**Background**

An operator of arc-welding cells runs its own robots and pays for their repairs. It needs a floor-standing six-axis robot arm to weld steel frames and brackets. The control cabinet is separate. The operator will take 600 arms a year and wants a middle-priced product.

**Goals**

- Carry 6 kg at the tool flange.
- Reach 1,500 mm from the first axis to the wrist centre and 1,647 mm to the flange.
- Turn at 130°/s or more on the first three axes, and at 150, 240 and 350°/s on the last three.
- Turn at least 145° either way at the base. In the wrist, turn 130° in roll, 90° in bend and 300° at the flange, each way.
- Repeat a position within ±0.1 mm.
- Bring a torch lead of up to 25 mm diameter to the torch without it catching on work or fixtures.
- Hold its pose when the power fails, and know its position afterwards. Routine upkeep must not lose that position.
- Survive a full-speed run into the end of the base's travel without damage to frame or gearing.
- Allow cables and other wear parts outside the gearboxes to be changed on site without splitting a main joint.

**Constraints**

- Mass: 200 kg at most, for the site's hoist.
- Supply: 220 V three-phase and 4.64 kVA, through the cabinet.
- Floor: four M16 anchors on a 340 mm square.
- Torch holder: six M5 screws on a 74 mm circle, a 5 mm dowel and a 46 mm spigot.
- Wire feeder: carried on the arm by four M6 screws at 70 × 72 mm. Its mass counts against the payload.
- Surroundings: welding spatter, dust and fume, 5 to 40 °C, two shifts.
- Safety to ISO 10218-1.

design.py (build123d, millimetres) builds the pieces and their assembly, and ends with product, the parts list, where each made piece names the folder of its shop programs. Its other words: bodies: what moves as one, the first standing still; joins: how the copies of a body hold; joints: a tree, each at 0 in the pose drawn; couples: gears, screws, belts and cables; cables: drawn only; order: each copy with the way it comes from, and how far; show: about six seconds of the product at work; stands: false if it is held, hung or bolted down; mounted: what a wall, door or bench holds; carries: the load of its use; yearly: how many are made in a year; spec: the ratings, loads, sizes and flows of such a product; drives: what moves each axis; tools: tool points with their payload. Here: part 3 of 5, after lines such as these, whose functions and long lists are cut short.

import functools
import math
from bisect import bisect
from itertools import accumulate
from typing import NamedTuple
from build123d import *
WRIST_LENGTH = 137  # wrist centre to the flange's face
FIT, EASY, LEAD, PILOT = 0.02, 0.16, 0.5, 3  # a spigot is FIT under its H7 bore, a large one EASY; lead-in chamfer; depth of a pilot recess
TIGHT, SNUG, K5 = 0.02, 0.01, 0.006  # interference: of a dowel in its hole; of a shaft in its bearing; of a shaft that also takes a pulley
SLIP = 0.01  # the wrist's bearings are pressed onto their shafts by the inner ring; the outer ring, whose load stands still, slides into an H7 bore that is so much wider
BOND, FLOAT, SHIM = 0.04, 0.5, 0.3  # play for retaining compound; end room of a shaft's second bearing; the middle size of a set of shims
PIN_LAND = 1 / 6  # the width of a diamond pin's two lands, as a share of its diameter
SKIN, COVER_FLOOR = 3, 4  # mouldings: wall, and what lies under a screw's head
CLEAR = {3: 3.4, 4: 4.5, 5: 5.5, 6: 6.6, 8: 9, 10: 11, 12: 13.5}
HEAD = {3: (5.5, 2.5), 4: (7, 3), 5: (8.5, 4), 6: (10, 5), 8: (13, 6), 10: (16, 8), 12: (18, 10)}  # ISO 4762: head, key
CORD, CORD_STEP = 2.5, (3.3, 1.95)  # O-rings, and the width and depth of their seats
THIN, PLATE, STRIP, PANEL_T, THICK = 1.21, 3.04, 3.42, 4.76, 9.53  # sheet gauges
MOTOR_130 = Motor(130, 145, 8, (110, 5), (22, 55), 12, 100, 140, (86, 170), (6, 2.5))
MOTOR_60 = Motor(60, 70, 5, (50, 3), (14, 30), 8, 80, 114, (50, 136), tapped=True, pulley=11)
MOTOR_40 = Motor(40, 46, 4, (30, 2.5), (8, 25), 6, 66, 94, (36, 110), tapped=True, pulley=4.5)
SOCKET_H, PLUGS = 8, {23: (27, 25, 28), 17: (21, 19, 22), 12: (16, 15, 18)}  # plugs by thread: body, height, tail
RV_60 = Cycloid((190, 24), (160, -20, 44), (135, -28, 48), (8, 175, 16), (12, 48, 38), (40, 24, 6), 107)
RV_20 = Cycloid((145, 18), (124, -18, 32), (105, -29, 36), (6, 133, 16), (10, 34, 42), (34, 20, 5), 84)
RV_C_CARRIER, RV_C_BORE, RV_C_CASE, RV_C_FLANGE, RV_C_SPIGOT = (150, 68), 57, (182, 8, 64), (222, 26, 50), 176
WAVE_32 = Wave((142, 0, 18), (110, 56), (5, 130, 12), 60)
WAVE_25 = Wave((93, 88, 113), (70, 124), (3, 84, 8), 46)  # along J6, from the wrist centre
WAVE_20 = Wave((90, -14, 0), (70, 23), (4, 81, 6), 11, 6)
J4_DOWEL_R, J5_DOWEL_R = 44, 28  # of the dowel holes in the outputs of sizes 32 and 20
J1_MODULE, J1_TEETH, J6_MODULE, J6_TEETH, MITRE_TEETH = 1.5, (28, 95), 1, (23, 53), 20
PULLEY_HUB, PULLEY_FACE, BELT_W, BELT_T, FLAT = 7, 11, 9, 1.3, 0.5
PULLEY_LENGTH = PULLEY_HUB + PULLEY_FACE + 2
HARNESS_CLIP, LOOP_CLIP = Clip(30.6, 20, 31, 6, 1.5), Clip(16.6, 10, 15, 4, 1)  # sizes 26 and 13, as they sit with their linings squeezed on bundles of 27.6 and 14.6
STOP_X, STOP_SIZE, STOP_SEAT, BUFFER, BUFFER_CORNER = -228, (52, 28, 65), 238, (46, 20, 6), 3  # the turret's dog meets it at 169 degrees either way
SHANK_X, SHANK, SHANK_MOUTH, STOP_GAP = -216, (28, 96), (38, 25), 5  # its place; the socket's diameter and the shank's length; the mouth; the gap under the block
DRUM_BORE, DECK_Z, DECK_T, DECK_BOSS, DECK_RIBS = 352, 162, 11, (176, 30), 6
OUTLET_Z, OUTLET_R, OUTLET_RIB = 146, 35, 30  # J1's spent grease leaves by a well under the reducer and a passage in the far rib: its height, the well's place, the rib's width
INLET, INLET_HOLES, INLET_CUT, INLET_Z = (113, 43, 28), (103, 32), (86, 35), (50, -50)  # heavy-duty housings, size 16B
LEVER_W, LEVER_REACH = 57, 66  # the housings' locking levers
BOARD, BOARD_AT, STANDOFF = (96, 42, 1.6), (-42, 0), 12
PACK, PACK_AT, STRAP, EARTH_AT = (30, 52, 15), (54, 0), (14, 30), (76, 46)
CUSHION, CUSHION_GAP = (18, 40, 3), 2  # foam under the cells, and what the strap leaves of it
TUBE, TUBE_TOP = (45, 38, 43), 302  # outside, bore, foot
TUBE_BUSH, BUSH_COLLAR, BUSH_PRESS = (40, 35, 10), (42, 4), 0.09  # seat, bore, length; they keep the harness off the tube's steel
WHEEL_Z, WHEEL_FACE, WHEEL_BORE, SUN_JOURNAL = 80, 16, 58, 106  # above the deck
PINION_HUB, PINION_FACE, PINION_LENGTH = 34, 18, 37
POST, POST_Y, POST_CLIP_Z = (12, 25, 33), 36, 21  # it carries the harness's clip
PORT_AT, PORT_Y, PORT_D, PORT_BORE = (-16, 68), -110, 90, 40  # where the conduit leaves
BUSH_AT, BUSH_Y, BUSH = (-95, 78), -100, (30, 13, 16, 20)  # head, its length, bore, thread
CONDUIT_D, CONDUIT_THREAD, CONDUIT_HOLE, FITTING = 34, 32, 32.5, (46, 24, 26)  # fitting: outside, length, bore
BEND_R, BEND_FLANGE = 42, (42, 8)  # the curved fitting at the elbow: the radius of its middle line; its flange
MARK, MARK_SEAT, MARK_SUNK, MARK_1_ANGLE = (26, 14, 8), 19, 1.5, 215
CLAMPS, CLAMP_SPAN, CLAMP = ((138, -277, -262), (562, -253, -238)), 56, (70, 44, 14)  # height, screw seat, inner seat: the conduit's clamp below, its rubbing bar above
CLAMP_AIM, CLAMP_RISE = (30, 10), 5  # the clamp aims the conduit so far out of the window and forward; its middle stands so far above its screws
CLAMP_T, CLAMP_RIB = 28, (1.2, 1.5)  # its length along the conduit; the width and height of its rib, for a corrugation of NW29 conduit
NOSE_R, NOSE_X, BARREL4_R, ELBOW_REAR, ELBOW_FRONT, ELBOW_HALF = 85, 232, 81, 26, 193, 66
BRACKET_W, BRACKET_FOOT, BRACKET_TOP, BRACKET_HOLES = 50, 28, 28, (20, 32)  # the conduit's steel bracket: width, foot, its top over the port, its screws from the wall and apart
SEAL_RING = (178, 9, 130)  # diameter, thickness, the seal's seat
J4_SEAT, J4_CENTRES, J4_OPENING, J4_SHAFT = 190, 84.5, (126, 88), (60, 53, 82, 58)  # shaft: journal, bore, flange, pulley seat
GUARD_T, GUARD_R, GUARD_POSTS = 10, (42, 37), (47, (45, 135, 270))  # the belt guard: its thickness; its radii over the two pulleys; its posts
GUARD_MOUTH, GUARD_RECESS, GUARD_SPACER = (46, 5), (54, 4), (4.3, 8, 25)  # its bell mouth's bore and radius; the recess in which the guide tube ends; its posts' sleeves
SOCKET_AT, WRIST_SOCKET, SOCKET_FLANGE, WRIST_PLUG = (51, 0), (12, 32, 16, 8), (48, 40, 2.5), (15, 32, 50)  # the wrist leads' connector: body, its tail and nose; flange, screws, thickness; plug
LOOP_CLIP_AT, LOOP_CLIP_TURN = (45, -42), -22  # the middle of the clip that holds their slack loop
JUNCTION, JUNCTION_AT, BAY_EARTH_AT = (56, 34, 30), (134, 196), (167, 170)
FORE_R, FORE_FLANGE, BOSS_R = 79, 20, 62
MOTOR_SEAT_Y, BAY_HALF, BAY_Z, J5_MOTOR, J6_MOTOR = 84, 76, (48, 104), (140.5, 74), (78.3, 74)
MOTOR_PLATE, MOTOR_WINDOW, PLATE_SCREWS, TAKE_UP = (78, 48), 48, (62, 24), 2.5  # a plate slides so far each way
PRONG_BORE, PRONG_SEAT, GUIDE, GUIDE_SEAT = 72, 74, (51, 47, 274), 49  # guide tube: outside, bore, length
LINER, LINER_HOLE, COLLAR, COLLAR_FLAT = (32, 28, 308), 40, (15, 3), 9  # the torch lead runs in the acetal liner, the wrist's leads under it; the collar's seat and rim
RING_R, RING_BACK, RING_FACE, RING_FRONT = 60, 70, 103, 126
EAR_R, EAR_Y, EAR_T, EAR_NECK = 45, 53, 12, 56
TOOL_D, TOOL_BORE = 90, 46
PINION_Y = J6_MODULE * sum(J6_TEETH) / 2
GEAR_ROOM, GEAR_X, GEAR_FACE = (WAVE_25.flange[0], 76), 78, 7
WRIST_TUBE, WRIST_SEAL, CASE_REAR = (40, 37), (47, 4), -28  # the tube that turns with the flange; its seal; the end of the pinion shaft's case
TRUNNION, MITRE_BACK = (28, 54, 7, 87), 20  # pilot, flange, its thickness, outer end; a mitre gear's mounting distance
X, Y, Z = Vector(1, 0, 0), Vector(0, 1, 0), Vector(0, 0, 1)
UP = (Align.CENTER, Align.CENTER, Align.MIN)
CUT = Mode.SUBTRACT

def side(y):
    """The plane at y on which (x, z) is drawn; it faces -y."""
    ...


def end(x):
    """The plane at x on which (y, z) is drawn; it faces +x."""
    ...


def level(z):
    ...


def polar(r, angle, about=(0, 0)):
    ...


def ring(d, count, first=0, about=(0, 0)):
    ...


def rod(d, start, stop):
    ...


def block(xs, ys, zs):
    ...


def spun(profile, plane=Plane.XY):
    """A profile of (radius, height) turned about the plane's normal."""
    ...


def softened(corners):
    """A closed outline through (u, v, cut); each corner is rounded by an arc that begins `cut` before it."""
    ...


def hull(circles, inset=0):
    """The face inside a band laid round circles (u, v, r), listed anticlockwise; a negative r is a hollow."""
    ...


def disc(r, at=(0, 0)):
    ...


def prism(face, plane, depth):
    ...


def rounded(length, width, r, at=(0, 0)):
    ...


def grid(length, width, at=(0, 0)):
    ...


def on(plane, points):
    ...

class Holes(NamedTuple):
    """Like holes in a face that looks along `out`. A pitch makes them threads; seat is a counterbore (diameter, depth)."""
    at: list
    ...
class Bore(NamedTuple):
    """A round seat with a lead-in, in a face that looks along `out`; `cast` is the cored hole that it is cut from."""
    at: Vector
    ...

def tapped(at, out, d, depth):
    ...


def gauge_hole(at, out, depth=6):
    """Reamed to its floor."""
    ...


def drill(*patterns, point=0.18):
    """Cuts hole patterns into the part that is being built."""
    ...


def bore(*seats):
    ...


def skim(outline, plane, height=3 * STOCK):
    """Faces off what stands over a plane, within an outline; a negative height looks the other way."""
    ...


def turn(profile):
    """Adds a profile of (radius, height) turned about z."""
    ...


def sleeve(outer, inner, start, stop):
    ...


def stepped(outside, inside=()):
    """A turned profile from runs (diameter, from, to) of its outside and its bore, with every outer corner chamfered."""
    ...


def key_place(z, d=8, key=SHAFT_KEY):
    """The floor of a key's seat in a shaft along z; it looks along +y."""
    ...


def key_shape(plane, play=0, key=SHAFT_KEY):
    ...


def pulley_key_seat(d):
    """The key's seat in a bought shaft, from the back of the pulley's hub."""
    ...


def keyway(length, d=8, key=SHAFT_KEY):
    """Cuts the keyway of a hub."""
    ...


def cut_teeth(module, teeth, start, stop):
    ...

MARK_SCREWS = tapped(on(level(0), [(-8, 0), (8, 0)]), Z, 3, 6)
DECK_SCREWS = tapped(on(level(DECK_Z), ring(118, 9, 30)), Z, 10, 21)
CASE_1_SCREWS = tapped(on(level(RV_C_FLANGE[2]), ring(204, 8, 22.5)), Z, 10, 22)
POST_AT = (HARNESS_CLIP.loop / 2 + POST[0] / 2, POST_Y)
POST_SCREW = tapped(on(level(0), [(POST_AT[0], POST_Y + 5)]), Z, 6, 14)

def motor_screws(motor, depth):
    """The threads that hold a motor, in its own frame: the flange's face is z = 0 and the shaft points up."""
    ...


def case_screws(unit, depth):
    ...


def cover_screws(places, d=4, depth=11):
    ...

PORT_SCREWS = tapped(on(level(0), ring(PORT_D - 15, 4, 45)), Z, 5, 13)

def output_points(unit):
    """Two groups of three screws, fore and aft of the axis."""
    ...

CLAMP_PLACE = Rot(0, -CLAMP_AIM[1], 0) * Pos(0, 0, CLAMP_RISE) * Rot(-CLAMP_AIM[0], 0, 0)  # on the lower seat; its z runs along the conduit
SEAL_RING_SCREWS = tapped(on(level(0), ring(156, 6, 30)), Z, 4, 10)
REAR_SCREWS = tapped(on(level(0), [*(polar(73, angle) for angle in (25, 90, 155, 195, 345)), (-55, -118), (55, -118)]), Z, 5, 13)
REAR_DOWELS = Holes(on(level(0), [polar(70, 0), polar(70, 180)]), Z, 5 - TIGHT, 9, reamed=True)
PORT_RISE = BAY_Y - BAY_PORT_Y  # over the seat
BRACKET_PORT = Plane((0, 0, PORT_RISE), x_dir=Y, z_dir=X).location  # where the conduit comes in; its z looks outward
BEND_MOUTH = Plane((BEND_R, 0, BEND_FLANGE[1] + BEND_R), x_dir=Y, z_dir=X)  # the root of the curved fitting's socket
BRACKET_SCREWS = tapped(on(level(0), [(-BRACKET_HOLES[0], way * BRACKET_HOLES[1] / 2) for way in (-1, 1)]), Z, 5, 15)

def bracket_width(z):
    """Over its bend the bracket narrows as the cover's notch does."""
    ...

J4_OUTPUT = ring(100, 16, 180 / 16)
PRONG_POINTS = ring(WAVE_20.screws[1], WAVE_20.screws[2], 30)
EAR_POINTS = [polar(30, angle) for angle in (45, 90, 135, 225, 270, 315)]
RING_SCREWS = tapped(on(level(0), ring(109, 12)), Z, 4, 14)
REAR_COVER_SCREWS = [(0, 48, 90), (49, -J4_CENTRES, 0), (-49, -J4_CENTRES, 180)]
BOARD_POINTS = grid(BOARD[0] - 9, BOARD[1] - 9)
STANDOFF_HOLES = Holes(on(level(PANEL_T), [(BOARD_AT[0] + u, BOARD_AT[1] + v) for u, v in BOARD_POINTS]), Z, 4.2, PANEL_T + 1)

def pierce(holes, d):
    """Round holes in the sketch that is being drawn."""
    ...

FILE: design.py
def make_conduit_bracket():
    top = PORT_RISE + BRACKET_TOP
    with BuildPart() as bracket:
        with BuildSketch(Plane.XZ) as section:
            Polygon((-BRACKET_FOOT, 0), (0, 0), (0, top), (-PLATE, top), (-PLATE, PLATE), (-BRACKET_FOOT, PLATE), align=None)
            for corner, r in (((0, 0), 2 * PLATE), ((-PLATE, PLATE), PLATE)):
                fillet(section.vertices().sort_by_distance(corner)[0], r)
        extrude(amount=BRACKET_W / 2, both=True)
        with BuildSketch(end(0)):
            Polygon((BRACKET_W / 2, 2 * PLATE), (BRACKET_W / 2, top), (bracket_width(top) / 2, top), align=None)
            mirror(about=Plane.YZ)
        extrude(amount=PLATE, both=True, mode=CUT)
        drill(BRACKET_SCREWS.clearance(PLATE), Holes([Vector(0, 0, 0)], Z, CONDUIT_HOLE, PLATE + 1).moved(BRACKET_PORT), point=0)
    return bracket.part


def make_battery_board():
    with BuildPart() as board:
        Box(*BOARD, align=UP)
        with Locations(*BOARD_POINTS):
            Hole(1.6)
    return board.part


def buffer_blank():
    return rounded(*BUFFER[:2], BUFFER_CORNER)


def make_stop_buffer():
    with BuildPart() as pad:
        extrude(buffer_blank(), BUFFER[2], Z)
    return pad.part


def screw_plate_blank(unit):
    d, r, spread = unit.output
    with BuildSketch() as blank:
        with BuildLine(mode=Mode.PRIVATE) as path:
            CenterArc((0, 0), r, -spread, 2 * spread)
        SlotArc(path.edge(), 2 * d)
        with Locations(*output_points(unit)[:3]):
            Circle(CLEAR[d] / 2, mode=CUT)
    return blank.face()

def make_shoulder_screw_plate():
    with BuildPart() as plate:
        extrude(screw_plate_blank(RV_60), PLATE, Z)
    return plate.part


def make_elbow_screw_plate():
    with BuildPart() as plate:
        extrude(screw_plate_blank(RV_20), PLATE, Z)
    return plate.part


def motor_plate_blank():
    with BuildSketch() as blank:
        RectangleRounded(*MOTOR_PLATE, 7)
        Circle(MOTOR_40.pilot[0] / 2 + 0.15, mode=CUT)
        pierce(motor_screws(MOTOR_40, 0), CLEAR[4])
        with Locations(*grid(*PLATE_SCREWS)):
            SlotCenterToCenter(2 * TAKE_UP, CLEAR[4], mode=CUT)  # for the belt's tension
    return blank.face()


def make_motor_plate():
    with BuildPart() as plate:
        extrude(motor_plate_blank(), STRIP, Z)
    return plate.part


J4_MOTOR_AT = (0, -J4_CENTRES)
GUARD_SCREWS = tapped(on(level(THICK), [polar(GUARD_POSTS[0], angle) for angle in GUARD_POSTS[1]]), Z, 4, THICK + 2)
SOCKET_SCREWS = tapped(on(level(THICK), [(SOCKET_AT[0], way * SOCKET_FLANGE[1] / 2) for way in (-1, 1)]), Z, 3, THICK + 2)
ROLL_BEARING, BEARING_PROUD = (J4_SHAFT[0], 78, 10), 2  # it stands so far out of the plate's inner face
REAR_BEARING = Bore(Vector(0, 0, 0), -Z, ROLL_BEARING[1] + BOND, ROLL_BEARING[2] - BEARING_PROUD, ROLL_BEARING[1] - 5)  # the outer ring finds the shaft's line before its removable retaining compound cures
REAR_PLATE_DOWELS = REAR_DOWELS._replace(out=-Z, d=5 + FIT, depth=THICK + 1)
REAR_COVER_THREADS = cover_screws(REAR_COVER_SCREWS, 4, THICK + 2).moved(Pos(0, 0, THICK))


def rear_plate_blank():
    with BuildSketch() as blank:
        add(hull([(0, 0, BARREL4_R - 2), (-54, -117, 12), (54, -117, 12)]))
        Circle(REAR_BEARING.cast / 2, mode=CUT)
        with Locations(J4_MOTOR_AT):  # a slot, for the belt's tension
            SlotCenterToCenter(2, MOTOR_60.pilot[0] + 0.4, rotation=90, mode=CUT)
        with Locations(SOCKET_AT):
            RectangleRounded(WRIST_SOCKET[0] + 0.6, WRIST_SOCKET[1] + 0.6, 2, mode=CUT)
    return blank.face()


REAR_PLATE_HOLES = REAR_SCREWS.clearance(THICK)._replace(at=REAR_SCREWS.at, out=-Z)
REAR_MOTOR_HOLES = Holes(on(level(0), ring(MOTOR_60.circle, 4, 45, J4_MOTOR_AT)), -Z, 6.6, THICK + 1)  # wide, so that the motor can shift


def make_rear_plate():
    with BuildPart() as plate:
        extrude(rear_plate_blank(), THICK, Z)
        bore(REAR_BEARING)
        drill(REAR_PLATE_HOLES, REAR_MOTOR_HOLES, REAR_PLATE_DOWELS, REAR_COVER_THREADS, GUARD_SCREWS, SOCKET_SCREWS)
    return plate.part


# ================================================================ milled pieces
SHANK_AT, SHANK_D = (SHANK_X - STOP_X, 0), SHANK[0] - 0.2
MARK_HOLES = MARK_SCREWS.clearance(MARK[2])
MARK_SLOT = (3.175, 2)  # takes the setting gauge
CLAMP_SCREWS = tapped(on(side(0), [(way * CLAMP_SPAN / 2, 0) for way in (-1, 1)]), -Y, 6, 18)
CLAMP_THREADS, CLAMP_FEET = CLAMP_SCREWS.moved(CLAMP_PLACE.inverse()), side(0).rotated((CLAMP_AIM[0], 0, 0))
CLAMP_TOE = math.ceil(CLAMP_T / 2 * math.tan(math.radians(CLAMP_AIM[0])))  # what its legs need for their slanted feet
GUIDE_EDGE = 3
POST_HOLE = POST_SCREW.moved(Pos(*POST_AT).inverse()).clearance(POST[2])
POST_CLIP_SCREW = tapped([Vector(-POST[0] / 2, HARNESS_CLIP.reach - POST_Y, POST_CLIP_Z)], -X, HARNESS_CLIP.screw, POST[0] + 2)
GUARD_HOLES = GUARD_SCREWS.moved(Pos(0, 0, -THICK)).clearance(GUARD_T, (8, 4.4))
GUARD_SEATS = [Bore(Vector(0, 0, GUARD_T), Z, GUARD_MOUTH[0], GUARD_T + 0.3, lead=0), Bore(Vector(0, 0, 0), -Z, *GUARD_RECESS, GUARD_MOUTH[0])]
LOOP_CLIP_PLACE = Pos(*LOOP_CLIP_AT, GUARD_T) * Rot(0, 0, 180 + LOOP_CLIP_TURN) * Pos(LOOP_CLIP.reach, 0, 0)
LOOP_CLIP_SCREW = tapped([LOOP_CLIP_PLACE.position], Z, LOOP_CLIP.screw, GUARD_T + 1.5)


def guard_outline():
    """Over both pulleys and the belt; flat at the top, under the rear cover's screw, and at the sides, beside the plug."""
    (large, small), (u, v) = GUARD_R, polar(GUARD_POSTS[0], GUARD_POSTS[1][0])
    return hull([(u, v, 6), (-u, v, 6), (20 - large, 0, 20), (*J4_MOTOR_AT, small), (large - 20, 0, 20)])


def make_belt_guard():
    with BuildPart() as guard:
        extrude(guard_outline(), GUARD_T, Z)
        bore(*GUARD_SEATS)
        fillet(guard.faces().sort_by(Axis.Z)[-1].inner_wires()[0].edges(), GUARD_MOUTH[1])  # the leads bend over this mouth, which stands still, and never touch the tube's end
        drill(GUARD_HOLES, LOOP_CLIP_SCREW)
    return guard.part


def make_harness_post():
    with BuildPart() as post:
        Box(*POST, align=UP)
        drill(POST_HOLE, POST_CLIP_SCREW)
    return post.part


def make_stop_block():
    with BuildPart() as stop:
        extrude(rounded(*STOP_SIZE[:2], 3), STOP_SIZE[2], Z)
        with BuildSketch():
            with Locations(SHANK_AT):
                Circle(SHANK_D / 2)
        extrude(amount=-SHANK[1])
        chamfer(stop.edges().sort_by(Axis.Z)[0], 1)
    return stop.part


def make_zero_mark():
    with BuildPart() as mark:
        extrude(rounded(*MARK[:2], 2), MARK[2], Z)
        with Locations((0, 0, MARK[2])):
            Box(MARK_SLOT[0], MARK[1], 2 * MARK_SLOT[1], mode=CUT)
        drill(MARK_HOLES)
    return mark.part


def clamp_groove(inset=0):
    r = CONDUIT_D / 2 + 0.25
    with BuildSketch(mode=Mode.PRIVATE) as groove:
        SlotOverall(2 * (CONDUIT_D - 0.5 - inset), 2 * (r - inset), rotation=90)  # shallower than the conduit, which it grips
    return groove.face()


def clamp_outline():
    width, depth, _ = CLAMP
    with BuildSketch() as outline:
        add(Face(softened([(-width / 2, -CLAMP_TOE, 0), (width / 2, -CLAMP_TOE, 0), (width / 2, depth, 14), (-width / 2, depth, 14)])))
        add(clamp_groove(CLAMP_RIB[1]), mode=CUT)
    return outline.face()


def make_conduit_clamp():
    """It presses the conduit into the arm's saddle, and its rib lies in a corrugation, so that the conduit cannot slip."""
    with BuildPart() as clamp:
        extrude(clamp_outline(), CLAMP_T / 2, Z, both=True)
        for way in (-1, 1):
            skim(clamp_groove(), level(way * CLAMP_RIB[0] / 2), way * CLAMP_T)
        skim(disc(CLAMP[0]), CLAMP_FEET, CLAMP_T)
        drill(CLAMP_THREADS)
    return clamp.part


def make_conduit_guide():
    with BuildPart() as guide:
        extrude(end(0) * rounded(CLAMP[2], CLAMP[2], GUIDE_EDGE, (CLAMP[2] / 2, 0)), CLAMP[0] / 2, X, both=True)
        drill(CLAMP_SCREWS)
    return guide.part


# ================================================================ turned pieces: (outside, bore) as runs of (diameter, from, to)
TUBE_LENGTH = TUBE_TOP - DECK_Z
TUBE_FOOT = 4 - DECK_BOSS[1]
CABLE_TUBE = ([(TUBE[2] - BOND, TUBE_FOOT, 0), (TUBE[0], 0, TUBE_LENGTH)],
              [(TUBE_BUSH[0], TUBE_FOOT, TUBE_FOOT + TUBE_BUSH[2] + 1), (TUBE[1], TUBE_FOOT + TUBE_BUSH[2] + 1, TUBE_LENGTH - TUBE_BUSH[2] - 1), (TUBE_BUSH[0], TUBE_LENGTH - TUBE_BUSH[2] - 1, TUBE_LENGTH)])
CENTRE_WHEEL = [(J1_MODULE * (J1_TEETH[1] + 2), 0, WHEEL_FACE)], [(WHEEL_BORE, 0, WHEEL_FACE)]
SUN_SCREWS = tapped(on(level(WHEEL_Z), ring(72, 6)), Z, 5, 10)
WHEEL_HOLES = SUN_SCREWS.moved(Pos(0, 0, -WHEEL_Z)).clearance(WHEEL_FACE)
MOTOR_PINION = [(PINION_HUB, 0, PINION_LENGTH - PINION_FACE), (J1_MODULE * (J1_TEETH[0] + 2), PINION_LENGTH - PINION_FACE, PINION_LENGTH)], [(MOTOR_130.shaft[0], 0, PINION_LENGTH)]
PINION_SET = tapped([Vector(0, PINION_HUB / 2, 7)], Y, 5, 9)
KEYWAY_TO = MOTOR_130.shaft[0] / 2 + MOTOR_130.key[1] + 0.3
PORT_T, PORT_HUB = 8, 20
PORT_HOLES = PORT_SCREWS.clearance(PORT_T)
HOSE_BUSH = [(BUSH[3], -15, -3), (BUSH[3] - 2.2, -3, 0), (BUSH[0], 0, BUSH[1])], [(BUSH[2] - 2, -15, BUSH[1])]
BUSH_FLATS, BUSH_NECK = 27, 4
J4_NOSE = J4_SEAT - 30  # where the J4 shaft meets the wave generator
J4_JOURNAL, J4_PULLEY = J4_NOSE - ELBOW_REAR, J4_NOSE - ELBOW_REAR + MOTOR_60.pulley
ROLL_PILOT, ROLL_SHOULDER, ROLL_KEY = 57, J4_JOURNAL - BEARING_PROUD - FLOAT, J4_PULLEY + PULLEY_LENGTH / 2
ROLL_SHAFT = ([(ROLL_PILOT - FIT, -3, 0), (J4_SHAFT[2], 0, 8), (J4_SHAFT[0] + 3, 8, ROLL_SHOULDER), (J4_SHAFT[0] + SNUG, ROLL_SHOULDER, J4_PULLEY), (J4_SHAFT[3] - FIT, J4_PULLEY, J4_PULLEY + PULLEY_LENGTH)],
              [(J4_SHAFT[1], -3, J4_PULLEY + PULLEY_LENGTH)])
GENERATOR_SCREWS = tapped(on(level(0), ring(73, 6)), Z, 4, 10)
ROLL_SHAFT_HOLES = GENERATOR_SCREWS._replace(out=-Z, d=CLEAR[4], pitch=0, depth=9)
GUIDE_TUBE = [(GUIDE_SEAT - BOND, 0, FORE_FLANGE - PILOT), (GUIDE[0], FORE_FLANGE - PILOT, GUIDE[2])], [(GUIDE[1], 0, GUIDE[2])]
LINER_COLLAR = [(GUIDE[1] - 0.1, -COLLAR[0], 0), (GUIDE[0] + 1, 0, COLLAR[1])], [(LINER[0] + 0.4, -COLLAR[0], 1), (LINER[1], 1, COLLAR[1])]
SEAL_HOLDER = [(WAVE_32.flange[0] - EASY, -4, 0), (SEAL_RING[0], 0, SEAL_RING[1])], [(SEAL_RING[2] - 10, -4, 1), (SEAL_RING[2], 1, SEAL_RING[1])]
SEAL_RING_HOLES = SEAL_RING_SCREWS.clearance(SEAL_RING[1], (8, 4.4))
CAP_T = WAVE_20.flange[2] - WAVE_20.flange[1]
BEARING_CAP = [(PRONG_BORE - FIT, -8, 0), (WAVE_20.flange[0], 0, CAP_T)], [(47 + SLIP, -8, 9 + FLOAT), (40, 9 + FLOAT, CAP_T)]
CAP_HOLES = tapped(on(level(0), PRONG_POINTS), Z, 4, 0).clearance(CAP_T)
TRUNNION_END, INNER_BEARING = TRUNNION[3] - EAR_Y, PINION_Y + MITRE_BACK + 2 - EAR_Y
TRUNNION_RUNS = ([(TRUNNION[0] - FIT, -4, 0), (TRUNNION[1], 0, TRUNNION[2]), (34, TRUNNION[2], PRONG_SEAT - EAR_Y), (30 + SNUG, PRONG_SEAT - EAR_Y, TRUNNION_END)],
                 [(22 + SLIP, -4, INNER_BEARING + 7), (19, INNER_BEARING + 7, TRUNNION_END - 7), (22 + SLIP, TRUNNION_END - 7, TRUNNION_END)])
TRUNNION_HOLES = Holes(on(level(0), ring(44, 4, 45)), -Z, CLEAR[4], TRUNNION[2] + 1)
PULLEY_Y, MITRE_TOE = MOTOR_SEAT_Y + MOTOR_40.pulley, 7.5
MITRE_KEY, PULLEY_KEY = (MITRE_TOE + MITRE_BACK) / 2, PULLEY_Y - PINION_Y + PULLEY_LENGTH / 2
CROSS_SHAFT = [(8 - FIT, MITRE_TOE, MITRE_BACK + SHIM), (11, MITRE_BACK + SHIM, MITRE_BACK + 2), (8 + K5, MITRE_BACK + 2, PULLEY_Y + PULLEY_LENGTH - PINION_Y)], []
PINION_TEETH = (GEAR_X, GEAR_X + GEAR_FACE + 2)
SPACER = (12, 8.5, MITRE_BACK + SHIM + 7, GEAR_ROOM[1] - 7)  # outside, bore, from, to: it takes the mitre gear's thrust to the kept bearing
PINION_SHAFT = [(8 + SNUG, MITRE_TOE, SPACER[3] + FLOAT), (9 + SNUG, SPACER[3] + FLOAT, GEAR_ROOM[1]), (12, GEAR_ROOM[1], GEAR_X), (J6_MODULE * (J6_TEETH[0] + 2), *PINION_TEETH)], []
GEAR_END, GEAR_SEAT, GEAR_PRESS = GEAR_X + GEAR_FACE, WAVE_25.bore - 1, 0.05
RING_GEAR = [(J6_MODULE * (J6_TEETH[1] + 2), GEAR_X, GEAR_END)], [(GEAR_SEAT - GEAR_PRESS, GEAR_X, GEAR_END)]
CASE_END, TOOL_BACK, TOOL_PILOT, TUBE_STOP = WAVE_25.flange[2], WAVE_25.output[1], (50, 4), WRIST_LENGTH - 8
RETAINING_RING = [(2 * RING_R, RING_FACE, RING_FRONT)], [(WAVE_25.flange[0], RING_FACE, CASE_END), (WAVE_25.output[0] + 1, CASE_END, TOOL_BACK - 1), (TOOL_D + 2, TOOL_BACK - 1, RING_FRONT)]
RING_HOLES = RING_SCREWS.moved(Pos(0, 0, RING_FACE)).clearance(RING_FRONT - RING_FACE)
CASE_6_SCREWS = tapped(on(level(CASE_END), ring(*WAVE_25.screws[1:], 180 / WAVE_25.screws[2])), -Z, WAVE_25.screws[0], 7)
CASE_6_HOLES = CASE_6_SCREWS.clearance(CASE_END - WAVE_25.flange[1], (6.5, 6))
RING_GAUGE, TOOL_GAUGE = (gauge_hole((*polar(r, 45), z), polar(1, 45), 5) for r, z in ((RING_R, RING_FRONT - 8), (TOOL_D / 2, WRIST_LENGTH - 5)))  # in line at J6's zero
TOOL_FLANGE = ([(TOOL_PILOT[0] - FIT, TOOL_BACK - TOOL_PILOT[1] + FLOAT, TOOL_BACK), (TOOL_D, TOOL_BACK, WRIST_LENGTH)],
               [(WRIST_TUBE[0] + BOND, TOOL_BACK - TOOL_PILOT[1] + FLOAT, TUBE_STOP), (WRIST_TUBE[1], TUBE_STOP, TUBE_STOP + 1.5), (TOOL_BORE, TUBE_STOP + 1.5, WRIST_LENGTH)])
THROUGH_TUBE = [(WRIST_TUBE[0], RING_BACK, TUBE_STOP)], [(WRIST_TUBE[1], RING_BACK, TUBE_STOP)]
FLANGE_SCREWS = tapped(on(level(TOOL_BACK), ring(60, 6)), Z, 4, 9)
FLANGE_HOLES = FLANGE_SCREWS.clearance(WRIST_LENGTH - TOOL_BACK, (8, 4.4))
TOOL_THREADS = tapped(on(level(WRIST_LENGTH), ring(74, 6, 30)), Z, 5, 9)  # the torch holder's pattern
TOOL_DOWEL = Holes(on(level(WRIST_LENGTH), [polar(38.5, 0)]), Z, 5, 8, reamed=True)


def make_cable_tube():
    with BuildPart() as tube:
        turn(stepped(*CABLE_TUBE))
    return tube.part


def bush_profile():
    (seat, bore_d, length), (collar, height) = TUBE_BUSH, BUSH_COLLAR
    r, inner = (seat + BUSH_PRESS) / 2, bore_d / 2
    return [(inner + LEAD, -length), (r - LEAD, -length), (r, LEAD - length), (r, 0), (collar / 2, 0), (collar / 2, height), (inner + 2.5, height), (inner + 1, height - 1), (inner, 0), (inner, 2 - length)]


def make_cable_bush():
    with BuildPart() as bush:
        turn(bush_profile())  # bell-mouthed
    return bush.part


def make_centre_wheel():
    with BuildPart() as wheel:
        turn(stepped(*CENTRE_WHEEL))
        cut_teeth(J1_MODULE, J1_TEETH[1], 0, WHEEL_FACE)
        drill(WHEEL_HOLES)
    return wheel.part


def make_motor_pinion():
    with BuildPart() as pinion:
        turn(stepped(*MOTOR_PINION))
        cut_teeth(J1_MODULE, J1_TEETH[0], PINION_LENGTH - PINION_FACE, PINION_LENGTH)
        Box(KEYWAY_TO, MOTOR_130.key[0], PINION_LENGTH, align=(Align.MIN, Align.CENTER, Align.MIN), mode=CUT)  # DIN 6885, 6 x 6
        drill(PINION_SET, point=0.3)
    return pinion.part


def port_profile():
    r, thread = PORT_D / 2, CONDUIT_THREAD / 2
    return [(PORT_BORE / 2 - 0.6, -4), (PORT_BORE / 2 - 0.1, -3.5), (PORT_BORE / 2 - 0.1, 0), (r - LEAD, 0), (r, LEAD), (r, PORT_T - 2), (r - 2, PORT_T), (r - 13, PORT_T), (r - 20, PORT_HUB), (thread, PORT_HUB), (thread, -4)]


def make_conduit_flange():
    with BuildPart() as flange:
        turn(port_profile())  # its bore is M32 x 1.5, for the conduit's fitting
        drill(PORT_HOLES)
    return flange.part


def make_hose_bush():
    with BuildPart() as bush:
        turn(stepped(*HOSE_BUSH))  # M20 x 1.5
        with Locations((0, 0, BUSH_NECK)):
            with GridLocations(0, BUSH_FLATS + 10, 1, 2):
                Box(BUSH[0], 10, BUSH[1], align=UP, mode=CUT)
    return bush.part


def make_roll_shaft():
    with BuildPart() as shaft:
        turn(stepped(*ROLL_SHAFT))
        add(key_shape(key_place(ROLL_KEY, J4_SHAFT[3])), mode=CUT)
        drill(ROLL_SHAFT_HOLES)
    return shaft.part


def make_seal_ring():
    with BuildPart() as holder:
        turn(stepped(*SEAL_HOLDER))
        drill(SEAL_RING_HOLES)
    return holder.part


def make_guide_tube():
    with BuildPart() as tube:
        turn(stepped(*GUIDE_TUBE))
    return tube.part


def make_torch_liner():
    with BuildPart() as liner:
        turn(sleeve(*LINER[:2], 0, LINER[2]))
    return liner.part


def make_liner_collar():
    with BuildPart() as collar:
        turn(stepped(*LINER_COLLAR))
        split(bisect_by=side(COLLAR_FLAT))  # open on one side, for the wrist's leads and their plugs
    return collar.part


def make_bearing_cap():
    with BuildPart() as cap:
        turn(stepped(*BEARING_CAP))
        drill(CAP_HOLES)
    return cap.part


def make_trunnion():
    with BuildPart() as trunnion:
        turn(stepped(*TRUNNION_RUNS))
        drill(TRUNNION_HOLES)
    return trunnion.part


def make_cross_shaft():
    with BuildPart() as shaft:
        turn(stepped(*CROSS_SHAFT))
        add([key_shape(key_place(z)) for z in (MITRE_KEY, PULLEY_KEY)], mode=CUT)
    return shaft.part


def make_pinion_shaft():
    with BuildPart() as shaft:
        turn(stepped(*PINION_SHAFT))
        cut_teeth(J6_MODULE, J6_TEETH[0], *PINION_TEETH)
        add(key_shape(key_place(MITRE_KEY)), mode=CUT)
    return shaft.part


def make_pinion_spacer():
    with BuildPart() as spacer:
        turn(sleeve(*SPACER))
    return spacer.part


def make_ring_gear():
    with BuildPart() as gear:
        turn(stepped(*RING_GEAR))
        cut_teeth(J6_MODULE, J6_TEETH[1], GEAR_X, GEAR_END)
    return gear.part


def make_wrist_tube():
    with BuildPart() as tube:
        turn(stepped(*THROUGH_TUBE))
    return tube.part


def make_retaining_ring():
    with BuildPart() as retainer:
        turn(stepped(*RETAINING_RING))
        drill(RING_HOLES, CASE_6_SCREWS, RING_GAUGE, point=0.3)
    return retainer.part


def make_tool_flange():
    with BuildPart() as flange:
        turn(stepped(*TOOL_FLANGE))
        drill(FLANGE_HOLES, TOOL_THREADS, TOOL_DOWEL)
        drill(TOOL_GAUGE, point=0.3)
    return flange.part


# ================================================================ bought parts, to their catalogue sizes
PLAY, TOOTHED_T = 0.05, 0.9  # between the parts of one bought unit; a toothed washer's thickness


def plain(profile):
    with BuildPart() as part:
        turn(profile)
    return part.part


def thread_holes(holes):
    add([rod(holes.d, p + holes.out, p - holes.out * holes.depth) for p in holes.at], mode=CUT)


def hex_socket(key, top, depth):
    with BuildSketch(level(top)) as socket:
        RegularPolygon(key / 2, 6, major_radius=False)
    extrude(socket.sketch, -depth, mode=CUT)


@functools.cache
def make_cap_screw(d, length):
    """ISO 4762."""
    (head, key), tip = HEAD[d], min(0.12 * d, 0.6)
    with BuildPart() as screw:
        turn([(0, -length), (d / 2 - tip, -length), (d / 2, tip - length), (d / 2, 0), (head / 2, 0), (head / 2, 0.9 * d), (head / 2 - 0.09 * d, d), (0, d)])
        hex_socket(key, d, 0.55 * d)
    return screw.part


@functools.cache
def make_button_screw(d, length):
    """ISO 7380."""
    r, h = 0.95 * d, 0.55 * d
    with BuildPart() as screw:
        turn([(0, -length), (0.38 * d, -length), (d / 2, 0.12 * d - length), (d / 2, 0), (r, 0), (r, 0.15 * h), (0.8 * r, 0.6 * h), (0.45 * r, h), (0, h)])
        hex_socket(d / 2 + 0.5, h, 0.6 * h)
    return screw.part


@functools.cache
def make_set_screw(d, length):
    """ISO 4026; grease plugs have the same shape."""
    with BuildPart() as screw:
        turn([(0, -length), (0.38 * d, -length), (d / 2, 0.12 * d - length), (d / 2, 0), (0, 0)])
        hex_socket(d / 2, 0, min(d, length) / 2)
    return screw.part


@functools.cache
def make_earth_screw(d, length):
    """A cap screw with its captive toothed washer, which lies on z = 0."""
    with BuildPart() as screw:
        add(make_cap_screw(d, length).moved(Pos(0, 0, TOOTHED_T)))
        Cylinder(d, TOOTHED_T, align=UP)
    return screw.part


def make_key(width, height, length):
    with BuildPart() as key:
        with BuildSketch():
            SlotOverall(length - FIT, width - FIT)
        extrude(amount=height)
    return key.part


def make_dowel(d, length):
    return plain(stepped([(d, 0, length)]))


def make_diamond_pin(d, length, shank):
    """A round shank, an undercut, and a head that is relieved along x and bears on two lands."""
    half = PIN_LAND * d / 2
    land = math.sqrt(d * d / 4 - half * half)
    with BuildPart() as pin:
        add(make_dowel(d, length))
        with BuildSketch(level(shank)):
            Polygon((half, d), (half, land), (0.4 * d, 0), (half, -land), (half, -d), (d, -d), (d, d), align=None)
            mirror(about=Plane.YZ)
        extrude(amount=length - shank, dir=Z, mode=CUT)
        skim(disc(d) - disc(0.44 * d), level(shank), d / 10)
    return pin.part


def make_washer(bore_d, outside, thickness):
    return plain(sleeve(outside, bore_d, 0, thickness))


def make_standoff():
    return plain(sleeve(STANDOFF_HOLES.d, 3, 0, STANDOFF))


def make_o_ring(bore_d):
    with BuildPart() as o_ring:
        Torus(bore_d / 2 + CORD / 2, CORD / 2)
    return o_ring.part


@functools.cache
def make_bearing(bore_d, outside, width):
    """The inner and the outer ring."""
    split_d = bore_d + 0.32 * (outside - bore_d)
    return plain(sleeve(split_d, bore_d, 0, width)), plain(stepped([(outside, 0, width)], [(split_d + PLAY, 0, width)]))


def make_lip_seal(shaft, outside, width=8):
    """Its lip looks toward z = 0; it is drawn as it sits, squeezed in its bore and on its shaft."""
    r, big, k = shaft / 2, outside / 2, width / 8
    return plain([(r, 2 * k), (r + 1.4 * k, k), (r + 1.6 * k, 6 * k), (big - 1.6 * k, 6 * k), (big - 1.6 * k, 0), (big, 0), (big, width), (r + 0.6 * k, width), (r + 0.6 * k, 4 * k), (r, 3 * k)])


# ---------------------------------------------------------------- servo motors
def motor_sockets(motor):
    """The keyed sockets for power with brake, and for the encoder: (thread, place). The smallest motor has both on its tail."""
    if motor.side == 40:
        return [(12, Plane((u, 0, -motor.encoder[1]), x_dir=-Y, z_dir=-Z).location) for u in (-8.5, 8.5)]
    at = lambda v, z: Plane((motor.side / 2 + SOCKET_H, v, -z), x_dir=Z, z_dir=X).location
    return [({130: 23, 80: 17, 60: 12}[motor.side], at(-motor.side / 6, (motor.stator + motor.brake) / 2)), (12, at(0, (motor.brake + motor.encoder[1]) / 2))]


def socket_threads(motor, k):
    thread, place = motor_sockets(motor)[k]
    return Holes([Vector(0, 0, 0)], Z, thread, SOCKET_H - 1, 1).moved(place)


def motor_section(motor):
    """The square body, fluted at its corners so that a driver reaches the screws."""
    with BuildSketch() as section:
        RectangleRounded(motor.side, motor.side, motor.side / 10)
        with PolarLocations(motor.circle / 2 + 10, 4, 45):
            SlotCenterToCenter(20, HEAD[motor.screw][0] + 2, mode=CUT)
    return section.face()


def motor_flange(motor):
    """Adds the mounting flange with its pilot and its holes."""
    with BuildSketch() as face:
        Rectangle(motor.side, motor.side)
        Circle(motor.circle / 2 + motor.screw + 1.5, mode=Mode.INTERSECT)
    extrude(face.sketch, -motor.flange)
    turn(stepped([(motor.pilot[0] - FIT, -1, motor.pilot[1])]))
    holes = flange_holes(motor)
    thread_holes(holes if motor.tapped else holes._replace(d=CLEAR[motor.screw]))


def flange_holes(motor):
    return motor_screws(motor, motor.flange)._replace(out=Z)


def rotor_runs(motor, play=0):
    d = motor.shaft[0]
    return [(d + play, -motor.brake - 6 - play, -motor.stator + 8 - play), (motor.side / 2 + 20 * play, -motor.stator + 8 - play, -motor.flange - 8 + play), (d + play, -motor.flange - 8 + play, motor.shaft[1])]


def revolved(runs):
    return spun([(0, runs[0][1]), *((d / 2, z) for d, start, stop in runs for z in (start, stop)), (0, runs[-1][2])])


@functools.cache
def make_stator(motor):
    with BuildPart() as stator:
        extrude(motor_section(motor), motor.stator, -Z)
        motor_flange(motor)
        add(revolved(rotor_runs(motor, PLAY)), mode=CUT)
    return stator.part


@functools.cache
def make_brake(motor):
    with BuildPart() as brake:
        extrude(level(-motor.stator) * motor_section(motor), motor.brake - motor.stator, -Z)
        if motor.side > 40:
            thread, place = motor_sockets(motor)[0]
            add(rod(thread + 4, (0, 0, -SOCKET_H - 2), (0, 0, 0)).moved(place))
            thread_holes(socket_threads(motor, 0))
        add(revolved(rotor_runs(motor, PLAY)), mode=CUT)
    return brake.part


@functools.cache
def make_encoder(motor):
    d, stop = motor.encoder
    with BuildPart() as encoder:
        turn([(0, -stop), (d / 2 - 3, -stop), (d / 2, 3 - stop), (d / 2, -motor.brake), (0, -motor.brake)])
        if motor.side > 40:
            add(rod(16, (0, 0, d / 2 - motor.side / 2 - SOCKET_H - 3), (0, 0, 0)).moved(motor_sockets(motor)[1][1]))
        else:
            thread_holes(socket_threads(motor, 0))
        thread_holes(socket_threads(motor, 1))
        add(revolved(rotor_runs(motor, PLAY)), mode=CUT)
    return encoder.part


def shaft_thread(motor):
    return tapped([Vector(0, 0, motor.shaft[1])], Z, 6 if motor is MOTOR_130 else 5, 16)


def shaft_flat(d, start, stop):
    add(block((d / 2 - FLAT, d), (-d, d), (start, stop)), mode=CUT)


@functools.cache
def make_rotor(motor):
    d, length = motor.shaft
    with BuildPart() as rotor:
        add(revolved([(size - FIT, start, stop) for size, start, stop in rotor_runs(motor)]))
        if motor.key:
            with BuildSketch(end(0)):
                with Locations((0, length - 14)):
                    SlotOverall(24, motor.key[0] - FIT, rotation=90)
            extrude(amount=d / 2 + motor.key[1])
            thread_holes(shaft_thread(motor))
        else:
            shaft_flat(d, length - 16, length)
            add(pulley_key_seat(d).moved(Pos(0, 0, motor.pulley)), mode=CUT)
    return rotor.part


def make_plug(thread):
    """An angled round plug; the lead leaves along x."""
    body, height, tail = PLUGS[thread]
    with BuildPart() as plug:
        turn([(0, 2 - SOCKET_H), (thread / 2, 2 - SOCKET_H), (thread / 2, 0), (body / 2, 0), (body / 2, height - 2), (body / 2 - 2, height), (0, height)])
        add(rod(thread - 2, (0, 0, height / 2), (tail, 0, height / 2)))
    return plug.part


# ---------------------------------------------------------------- cycloidal reducers
def carrier_runs(d, start, stop, play=0):
    """A carrier, waisted where the cycloid discs and the case's pins lie."""
    middle = (start + stop) / 2
    return [(d + play, start - play, middle - 10 + play), (d - 16 + play, middle - 10 + play, middle + 10 - play), (d + play, middle + 10 - play, stop + play)]


def output_threads(unit):
    return tapped(on(level(unit.carrier[2]), output_points(unit)), Z, unit.output[0], 2 * unit.output[0])

def make_reducer_case(unit):
    (d, start, stop), groove = unit.body, -unit.body[1] / 2
    with BuildPart() as case:
        turn(stepped([(d - FIT, start, -groove - CORD_STEP[0] / 2), (d - 2 * CORD_STEP[1], -groove - CORD_STEP[0] / 2, CORD_STEP[0] / 2 - groove), (d - FIT, CORD_STEP[0] / 2 - groove, 0),
                      (unit.flange[0], 0, unit.flange[1]), (d - 2, unit.flange[1], stop)]))
        add(revolved(carrier_runs(*unit.carrier, PLAY)), mode=CUT)
        thread_holes(case_screws(unit, 0).clearance(unit.flange[1]))
    return case.part


def make_reducer_carrier(unit):
    d, start, stop = unit.carrier
    with BuildPart() as carrier:
        add(revolved(carrier_runs(d - FIT, start, stop)))
        add([rod(unit.sleeve[1] + 2, (0, 0, start), (0, 0, stop)), rod(9, (0, 6 - unit.output[1], start), (0, 6 - unit.output[1], stop))], mode=CUT)
        thread_holes(output_threads(unit))
        thread_holes(Holes(on(level(stop), [(0, unit.output[1])]), Z, unit.output[0] + FIT, unit.output[0] + 1))  # for the arm's dowel
    return carrier.part


def gear_screw_seat(motor):
    return motor.shaft[1] + 28


def make_input_gear(unit, motor):
    """In the motor's frame: a keyed sleeve, and the shank that reaches the reducer's spur gears."""
    (hub, shank, screw), (d, length) = unit.sleeve, motor.shaft
    with BuildPart() as gear:
        turn(stepped([(hub, length - 28, length + 8), (shank, length + 8, unit.motor + unit.carrier[2] - 6)],
                     [(d, length - 28, length), (CLEAR[screw], length, gear_screw_seat(motor)), (HEAD[screw][0] + 1.5, gear_screw_seat(motor), unit.motor + unit.carrier[2] - 6)]))
        add(block((0, d / 2 + motor.key[1] + 0.3), (-motor.key[0] / 2, motor.key[0] / 2), (0, length)), mode=CUT)
    return gear.part


def make_hollow_case():
    (d, start, stop), (flange, low, high) = RV_C_CASE, RV_C_FLANGE
    with BuildPart() as case:
        turn(stepped([(d, start, low), (flange, low, high), (RV_C_SPIGOT - FIT, high, high + 4), (RV_C_SPIGOT - 2 * CORD_STEP[1], high + 4, high + 4 + CORD_STEP[0]), (RV_C_SPIGOT - FIT, high + 4 + CORD_STEP[0], stop)]))
        add(revolved(carrier_runs(RV_C_CARRIER[0], 0, RV_C_CARRIER[1], PLAY)), mode=CUT)
        thread_holes(CASE_1_SCREWS)
    return case.part


CARRIER_1_HOLES = DECK_SCREWS.moved(Pos(0, 0, -DECK_Z)).clearance(RV_C_CARRIER[1], (17.5, 11))


def make_hollow_carrier():
    with BuildPart() as carrier:
        add(revolved(carrier_runs(RV_C_CARRIER[0] - FIT, 0, RV_C_CARRIER[1])))
        add(revolved([(RV_C_BORE, 0, 46 - PLAY), (66 + PLAY, 46 - PLAY, RV_C_CARRIER[1])]), mode=CUT)
        add(rod(9, (0, OUTLET_R + 5, 0), (0, OUTLET_R + 5, RV_C_CARRIER[1])), mode=CUT)  # the grease's way through the cycloid stage
        drill(CARRIER_1_HOLES)
    return carrier.part


def make_sun_gear():
    with BuildPart() as sun:
        turn(stepped([(66, 46, WHEEL_Z - 10), (84, WHEEL_Z - 10, WHEEL_Z), (WHEEL_BORE - FIT, WHEEL_Z, SUN_JOURNAL), (55 + SNUG, SUN_JOURNAL, SUN_JOURNAL + 9)], [(TUBE[0] + 3, 46, SUN_JOURNAL + 9)]))
        thread_holes(SUN_SCREWS)
    return sun.part


# ---------------------------------------------------------------- strain-wave units (z toward the output)
WAVE_THREADS = {WAVE_25: FLANGE_SCREWS, WAVE_32: tapped(on(level(WAVE_32.output[1]), J4_OUTPUT), Z, 5, 10), WAVE_20: tapped(on(level(WAVE_20.output[1]), [(u, -v) for u, v in EAR_POINTS]), Z, 4, 8)}
WAVE_DOWELS = {WAVE_32: Holes(on(level(WAVE_32.output[1]), [(0, -J4_DOWEL_R)]), Z, 6 + FIT, 8), WAVE_20: Holes(on(level(WAVE_20.output[1]), [(J5_DOWEL_R, 0)]), Z, 5 + FIT, 5)}


def wave_output_runs(unit, play=0):
    (_, low, high), (d, stop) = unit.flange, unit.output
    return [(d - 10 + play, low + 4 - play, high - 4 + play), (d - 18 + play, high - 4 + play, high + unit.spigot + 0.5), (d - FIT + play, high + unit.spigot + 0.5, stop)]


def make_wave_case(unit):
    (d, low, high), bore_d = unit.flange, unit.bore - 1 + PLAY
    with BuildPart() as case:
        if unit is WAVE_32:
            turn(stepped([(112, -18, low), (d - FIT, low, high)], [(bore_d, -18, high)]))
            thread_holes(case_screws(unit, 0).clearance(high))
        elif unit is WAVE_25:
            turn(stepped([(d - FIT, low, high)], [(bore_d, low, high)]))
            drill(CASE_6_HOLES)
        else:
            turn(stepped([(d, low, high), (PRONG_BORE - FIT, high, high + unit.spigot)], [(bore_d, low, high + unit.spigot)]))
            thread_holes(CAP_HOLES.moved(Pos(0, 0, low)))
        add(revolved(wave_output_runs(unit, PLAY)), mode=CUT)
    return case.part


def make_wave_output(unit):
    with BuildPart() as output:
        add(revolved(wave_output_runs(unit)))
        add(rod(unit.bore, (0, 0, -50), (0, 0, unit.output[1] - 6 * (unit is WAVE_20))), mode=CUT)
        if unit is WAVE_25:
            bore(Bore(Vector(0, 0, TOOL_BACK), Z, *TOOL_PILOT))
        else:
            thread_holes(WAVE_DOWELS[unit])
        thread_holes(WAVE_THREADS[unit])
    return output.part


GENERATOR_4_SCREWS = GENERATOR_SCREWS.moved(Pos(0, 0, J4_NOSE - J4_SEAT) * Rot(0, 180, 0))


def make_hollow_generator():
    nose = J4_NOSE - J4_SEAT
    with BuildPart() as generator:
        turn(stepped([(J4_SHAFT[2], nose, nose + 10), (WAVE_32.bore - 1, nose + 10, WAVE_32.output[1] - 4)], [(ROLL_PILOT, nose, nose + 3.5), (J4_SHAFT[1], nose + 3.5, WAVE_32.output[1] - 4)]))
        thread_holes(GENERATOR_4_SCREWS)
    return generator.part


def make_geared_generator():
    start, stop = GEAR_X - 0.5, TOOL_BACK - TOOL_PILOT[1] - 2
    return plain(stepped([(GEAR_SEAT, start, GEAR_END), (GEAR_SEAT + 4, GEAR_END, WAVE_25.flange[1] - 0.5), (GEAR_SEAT, WAVE_25.flange[1] - 0.5, stop)], [(WRIST_TUBE[0] + 1, start, stop)]))


def make_solid_generator():
    tip = PRONG_SEAT - PULLEY_Y - PULLEY_LENGTH
    with BuildPart() as generator:
        turn(stepped([(WAVE_20.bore - 1 - FIT, tip, 14)]))
        shaft_flat(WAVE_20.bore - 1, tip, tip + 14)
        add(pulley_key_seat(WAVE_20.bore - 1).moved(Pos(0, 0, tip + PULLEY_LENGTH) * Rot(180, 0, 0)), mode=CUT)
    return generator.part


# ---------------------------------------------------------------- pulleys, belts and mitre gears
BELT_PLANE = PULLEY_HUB + 1 + PULLEY_FACE / 2


def pulley_r(pitch, teeth):
    return pitch * teeth / (2 * math.pi) - (0.572 if pitch == 5 else 0.381)


def pulley_thread(pitch, teeth, bore_d):
    return tapped([Vector(pulley_r(pitch, teeth), 0, BELT_PLANE)], X, 4 if pitch == 5 else 3, pulley_r(pitch, teeth) - bore_d / 2 + 1)


def make_pulley(pitch, teeth, bore_d, open_end, key):
    """With a keyed hub; the set screw only holds it along the shaft. J4's driven pulley has no outer flange, so that its short belt slides off when slack; the wrist's long belts run between flanges at both ends."""
    r = pulley_r(pitch, teeth)
    outer = [(r, PULLEY_LENGTH)] if open_end else [(r, PULLEY_LENGTH - 1), (r + 2.5, PULLEY_LENGTH - 1), (r + 2.5, PULLEY_LENGTH)]
    with BuildPart() as pulley:
        turn([(bore_d / 2, 0), (r - 2, 0), (r - 2, PULLEY_HUB), (r + 2.5, PULLEY_HUB), (r + 2.5, PULLEY_HUB + 1), (r, PULLEY_HUB + 1), *outer, (bore_d / 2, PULLEY_LENGTH)])
        keyway(PULLEY_LENGTH, bore_d, key)
        with BuildSketch(level(PULLEY_HUB + 1)):
            with PolarLocations(r - 0.11 * pitch, teeth):
                Circle(0.3 * pitch)
        extrude(amount=PULLEY_FACE + open_end, mode=CUT)
        thread_holes(pulley_thread(pitch, teeth, bore_d))
    return pulley.part


def make_belt(pulleys, motor_at):
    """The driven pulley is at the origin."""
    pitch, small, large = pulleys  # the belt's teeth, which lie in the pulleys' grooves, are left off
    wheels = [(0, 0, pulley_r(pitch, large)), (*motor_at, pulley_r(pitch, small))]
    with BuildPart() as belt:
        extrude(level(BELT_PLANE) * (hull(wheels, -BELT_T) - hull(wheels)), BELT_W / 2, Z, both=True)
    return belt.part


MITRE_SET = tapped([Vector(8, 0, MITRE_BACK - 4.5)], X, 3, 5)


@functools.cache
def make_mitre_gear():
    """Module 1, with its apex at the origin. Its teeth stand a quarter pitch off the keyway, so that two of them mesh as they are keyed."""
    r, toe, lean = MITRE_TEETH / 2, 0.7, math.sqrt(0.5)
    heel = lambda up, aside: Vector(*polar(r + up * lean, math.degrees(aside / r)), r - up * lean)
    flank = [(-1.35, 0.93), (-0.55, 0.85), (0, 0.7), (0.5, 0.52), (1, 0.28)]  # height over the pitch cone, half thickness
    section = [heel(up, half) for up, half in flank] + [heel(up, -half) for up, half in flank[::-1]]
    section = [Vector(heel(up, 0).X, p.Y, p.Z) for p, (up, _) in zip(section, flank + flank[::-1])]
    tooth = Solid.make_loft([Wire.make_polygon([p * share for p in section]) for share in (0.99, toe)], ruled=True)
    root = heel(-1.25, 0)
    with BuildPart() as gear:
        turn([(4, MITRE_TOE), (root.X * MITRE_TOE / root.Z, MITRE_TOE), (root.X, root.Z), (8, root.Z + 1), (8, MITRE_BACK), (4, MITRE_BACK)])
        add([tooth.rotate(Axis.Z, 360 * (k + 0.25) / MITRE_TEETH) for k in range(MITRE_TEETH)])
        keyway(MITRE_BACK)
        thread_holes(MITRE_SET)
    return gear.part


# ---------------------------------------------------------------- electrical parts and fittings
INLET_FLANGE, INLET_DEPTH, LUG_T, JUNCTION_FOOT, FITTING_THREAD, LOCK_NUT, LUG_TAIL = 5, 15, 0.8, 4, 13, 6, 14


def make_inlet():
    """A bulkhead housing with its keyed insert and its two levers, open; z = 0 lies on the panel."""
    with BuildPart() as inlet:
        extrude(rounded(*INLET[:2], 3), INLET_FLANGE, Z)
        extrude(rounded(93, INLET[1], 5), INLET[2], Z)
        extrude(rounded(INLET_CUT[0] - 2, INLET_CUT[1] - 2, 3), INLET_DEPTH, -Z)
        extrude(level(INLET[2]) * (rounded(84, 34, 3) - rounded(6, 6, 0, (30, 16))), 16, -Z, mode=CUT)
        with Locations((0, 0, INLET[2] - 16)):
            with GridLocations(7.2, 6, 10, 4):
                Cylinder(1.25, 11, align=UP)
        with Locations(*grid(*INLET_HOLES)):
            Hole(CLEAR[4] / 2)
        for way in (-1, 1):
            add([prism(hull([(way * 26, 18, 7), (way * LEVER_REACH, 14, 5)]), side(v * LEVER_W / 2), v * (LEVER_W - INLET[1] + 1) / 2) for v in (-1, 1)])
            add(rod(8, (way * LEVER_REACH, -INLET[1] / 2, 14), (way * LEVER_REACH, INLET[1] / 2, 14)))
    return inlet.part


def make_battery():
    with BuildPart() as pack:
        extrude(rounded(PACK[0], PACK[2], 6).moved(Plane.XZ.location * Pos(0, PACK[2] / 2)), PACK[1] / 2, Y, both=True)
    return pack.part


def make_cushion():
    with BuildPart() as foam:
        Box(*CUSHION, align=UP)
    return foam.part


def make_earth_lug():
    with BuildPart() as lug:
        extrude(hull([(0, 0, 4), (0, LUG_TAIL - 4, 2.5)]) - disc(2.15), LUG_T, Z)
        add(rod(5, (0, LUG_TAIL - 8, 2.5), (0, LUG_TAIL, 2.5)))
    return lug.part


def make_junction():
    length, width, height = JUNCTION
    with BuildPart() as housing:
        extrude(rounded(length, width, 3), height, Z)
        extrude(rounded(length + 20, 14, 3), JUNCTION_FOOT, Z)
        with Locations((-length / 2 - 5, 0), (length / 2 + 5, 0)):
            Hole(CLEAR[4] / 2)
    return housing.part


def make_conduit_fitting():
    outside, length, bore_d = FITTING
    with BuildPart() as fitting:
        turn([(bore_d / 2, -FITTING_THREAD), (CONDUIT_THREAD / 2, -FITTING_THREAD), (CONDUIT_THREAD / 2, 0), (outside / 2 - 1, 0), (outside / 2 - 1, length - 3), (outside / 2 - 3, length), (CONDUIT_D / 2 + 0.3, length), (CONDUIT_D / 2 + 0.3, 6), (bore_d / 2, 6)])
        with BuildSketch() as nut:
            RegularPolygon(outside / 2 - 0.5, 6, major_radius=False)
            Circle(outside / 2 + 1.5, mode=Mode.INTERSECT)
            Circle(CONDUIT_D / 2 + 1, mode=CUT)
        extrude(amount=7)
    return fitting.part


def make_curved_fitting():
    """A quarter bend with the straight fitting's thread and socket; the conduit leaves along x."""
    (outside, length, bore_d), (flange, neck) = FITTING, BEND_FLANGE
    with BuildPart() as fitting:
        turn([(bore_d / 2, -FITTING_THREAD), (CONDUIT_THREAD / 2, -FITTING_THREAD), (CONDUIT_THREAD / 2, 0), (flange / 2, 0), (flange / 2, neck), (bore_d / 2, neck)])
        with BuildSketch(level(neck)):
            Circle(CONDUIT_D / 2)
            Circle(bore_d / 2, mode=CUT)
        revolve(axis=Axis((BEND_R, 0, neck), Y), revolution_arc=90)
        add(spun([(bore_d / 2, 0), (outside / 2 - 3, 0), (outside / 2 - 1, 3), (outside / 2 - 1, length - 3), (outside / 2 - 3, length), (CONDUIT_D / 2 + 0.3, length), (CONDUIT_D / 2 + 0.3, 6), (bore_d / 2, 6)], BEND_MOUTH))
    return fitting.part


def make_lock_nut():
    with BuildPart() as nut:
        with BuildSketch():
            RegularPolygon(19, 6, major_radius=False)
            Circle(CONDUIT_THREAD / 2, mode=CUT)
        extrude(amount=LOCK_NUT)
    return nut.part


def make_gland():
    with BuildPart() as gland:
        turn([(4.5, -8), (8, -8), (8, 0), (7.6, 0), (7.6, 5.5), (10.6, 5.5), (10.6, 19), (7.6, 25), (4.5, 25)])
        with BuildSketch():
            RegularPolygon(9.5, 6, major_radius=False)
            Circle(4.5, mode=CUT)
        extrude(amount=3.5)
    return gland.part


def make_grommet():
    """A stepped grommet: it grips the torch liner, whose other end runs in the collar; z = 0 is the wall's outer face."""
    r, inner, lip = LINER_HOLE / 2, LINER[0] / 2 - 0.3, LINER[1] / 2
    return plain([(inner, -SKIN - 4), (inner + 1, -SKIN - 6), (r - 1, -SKIN - 6), (r + 0.8, -SKIN), (r, -SKIN), (r, 0), (r + 3, 0), (r + 2, 1.5), (lip, 1.5), (lip, -1), (inner, -1)])
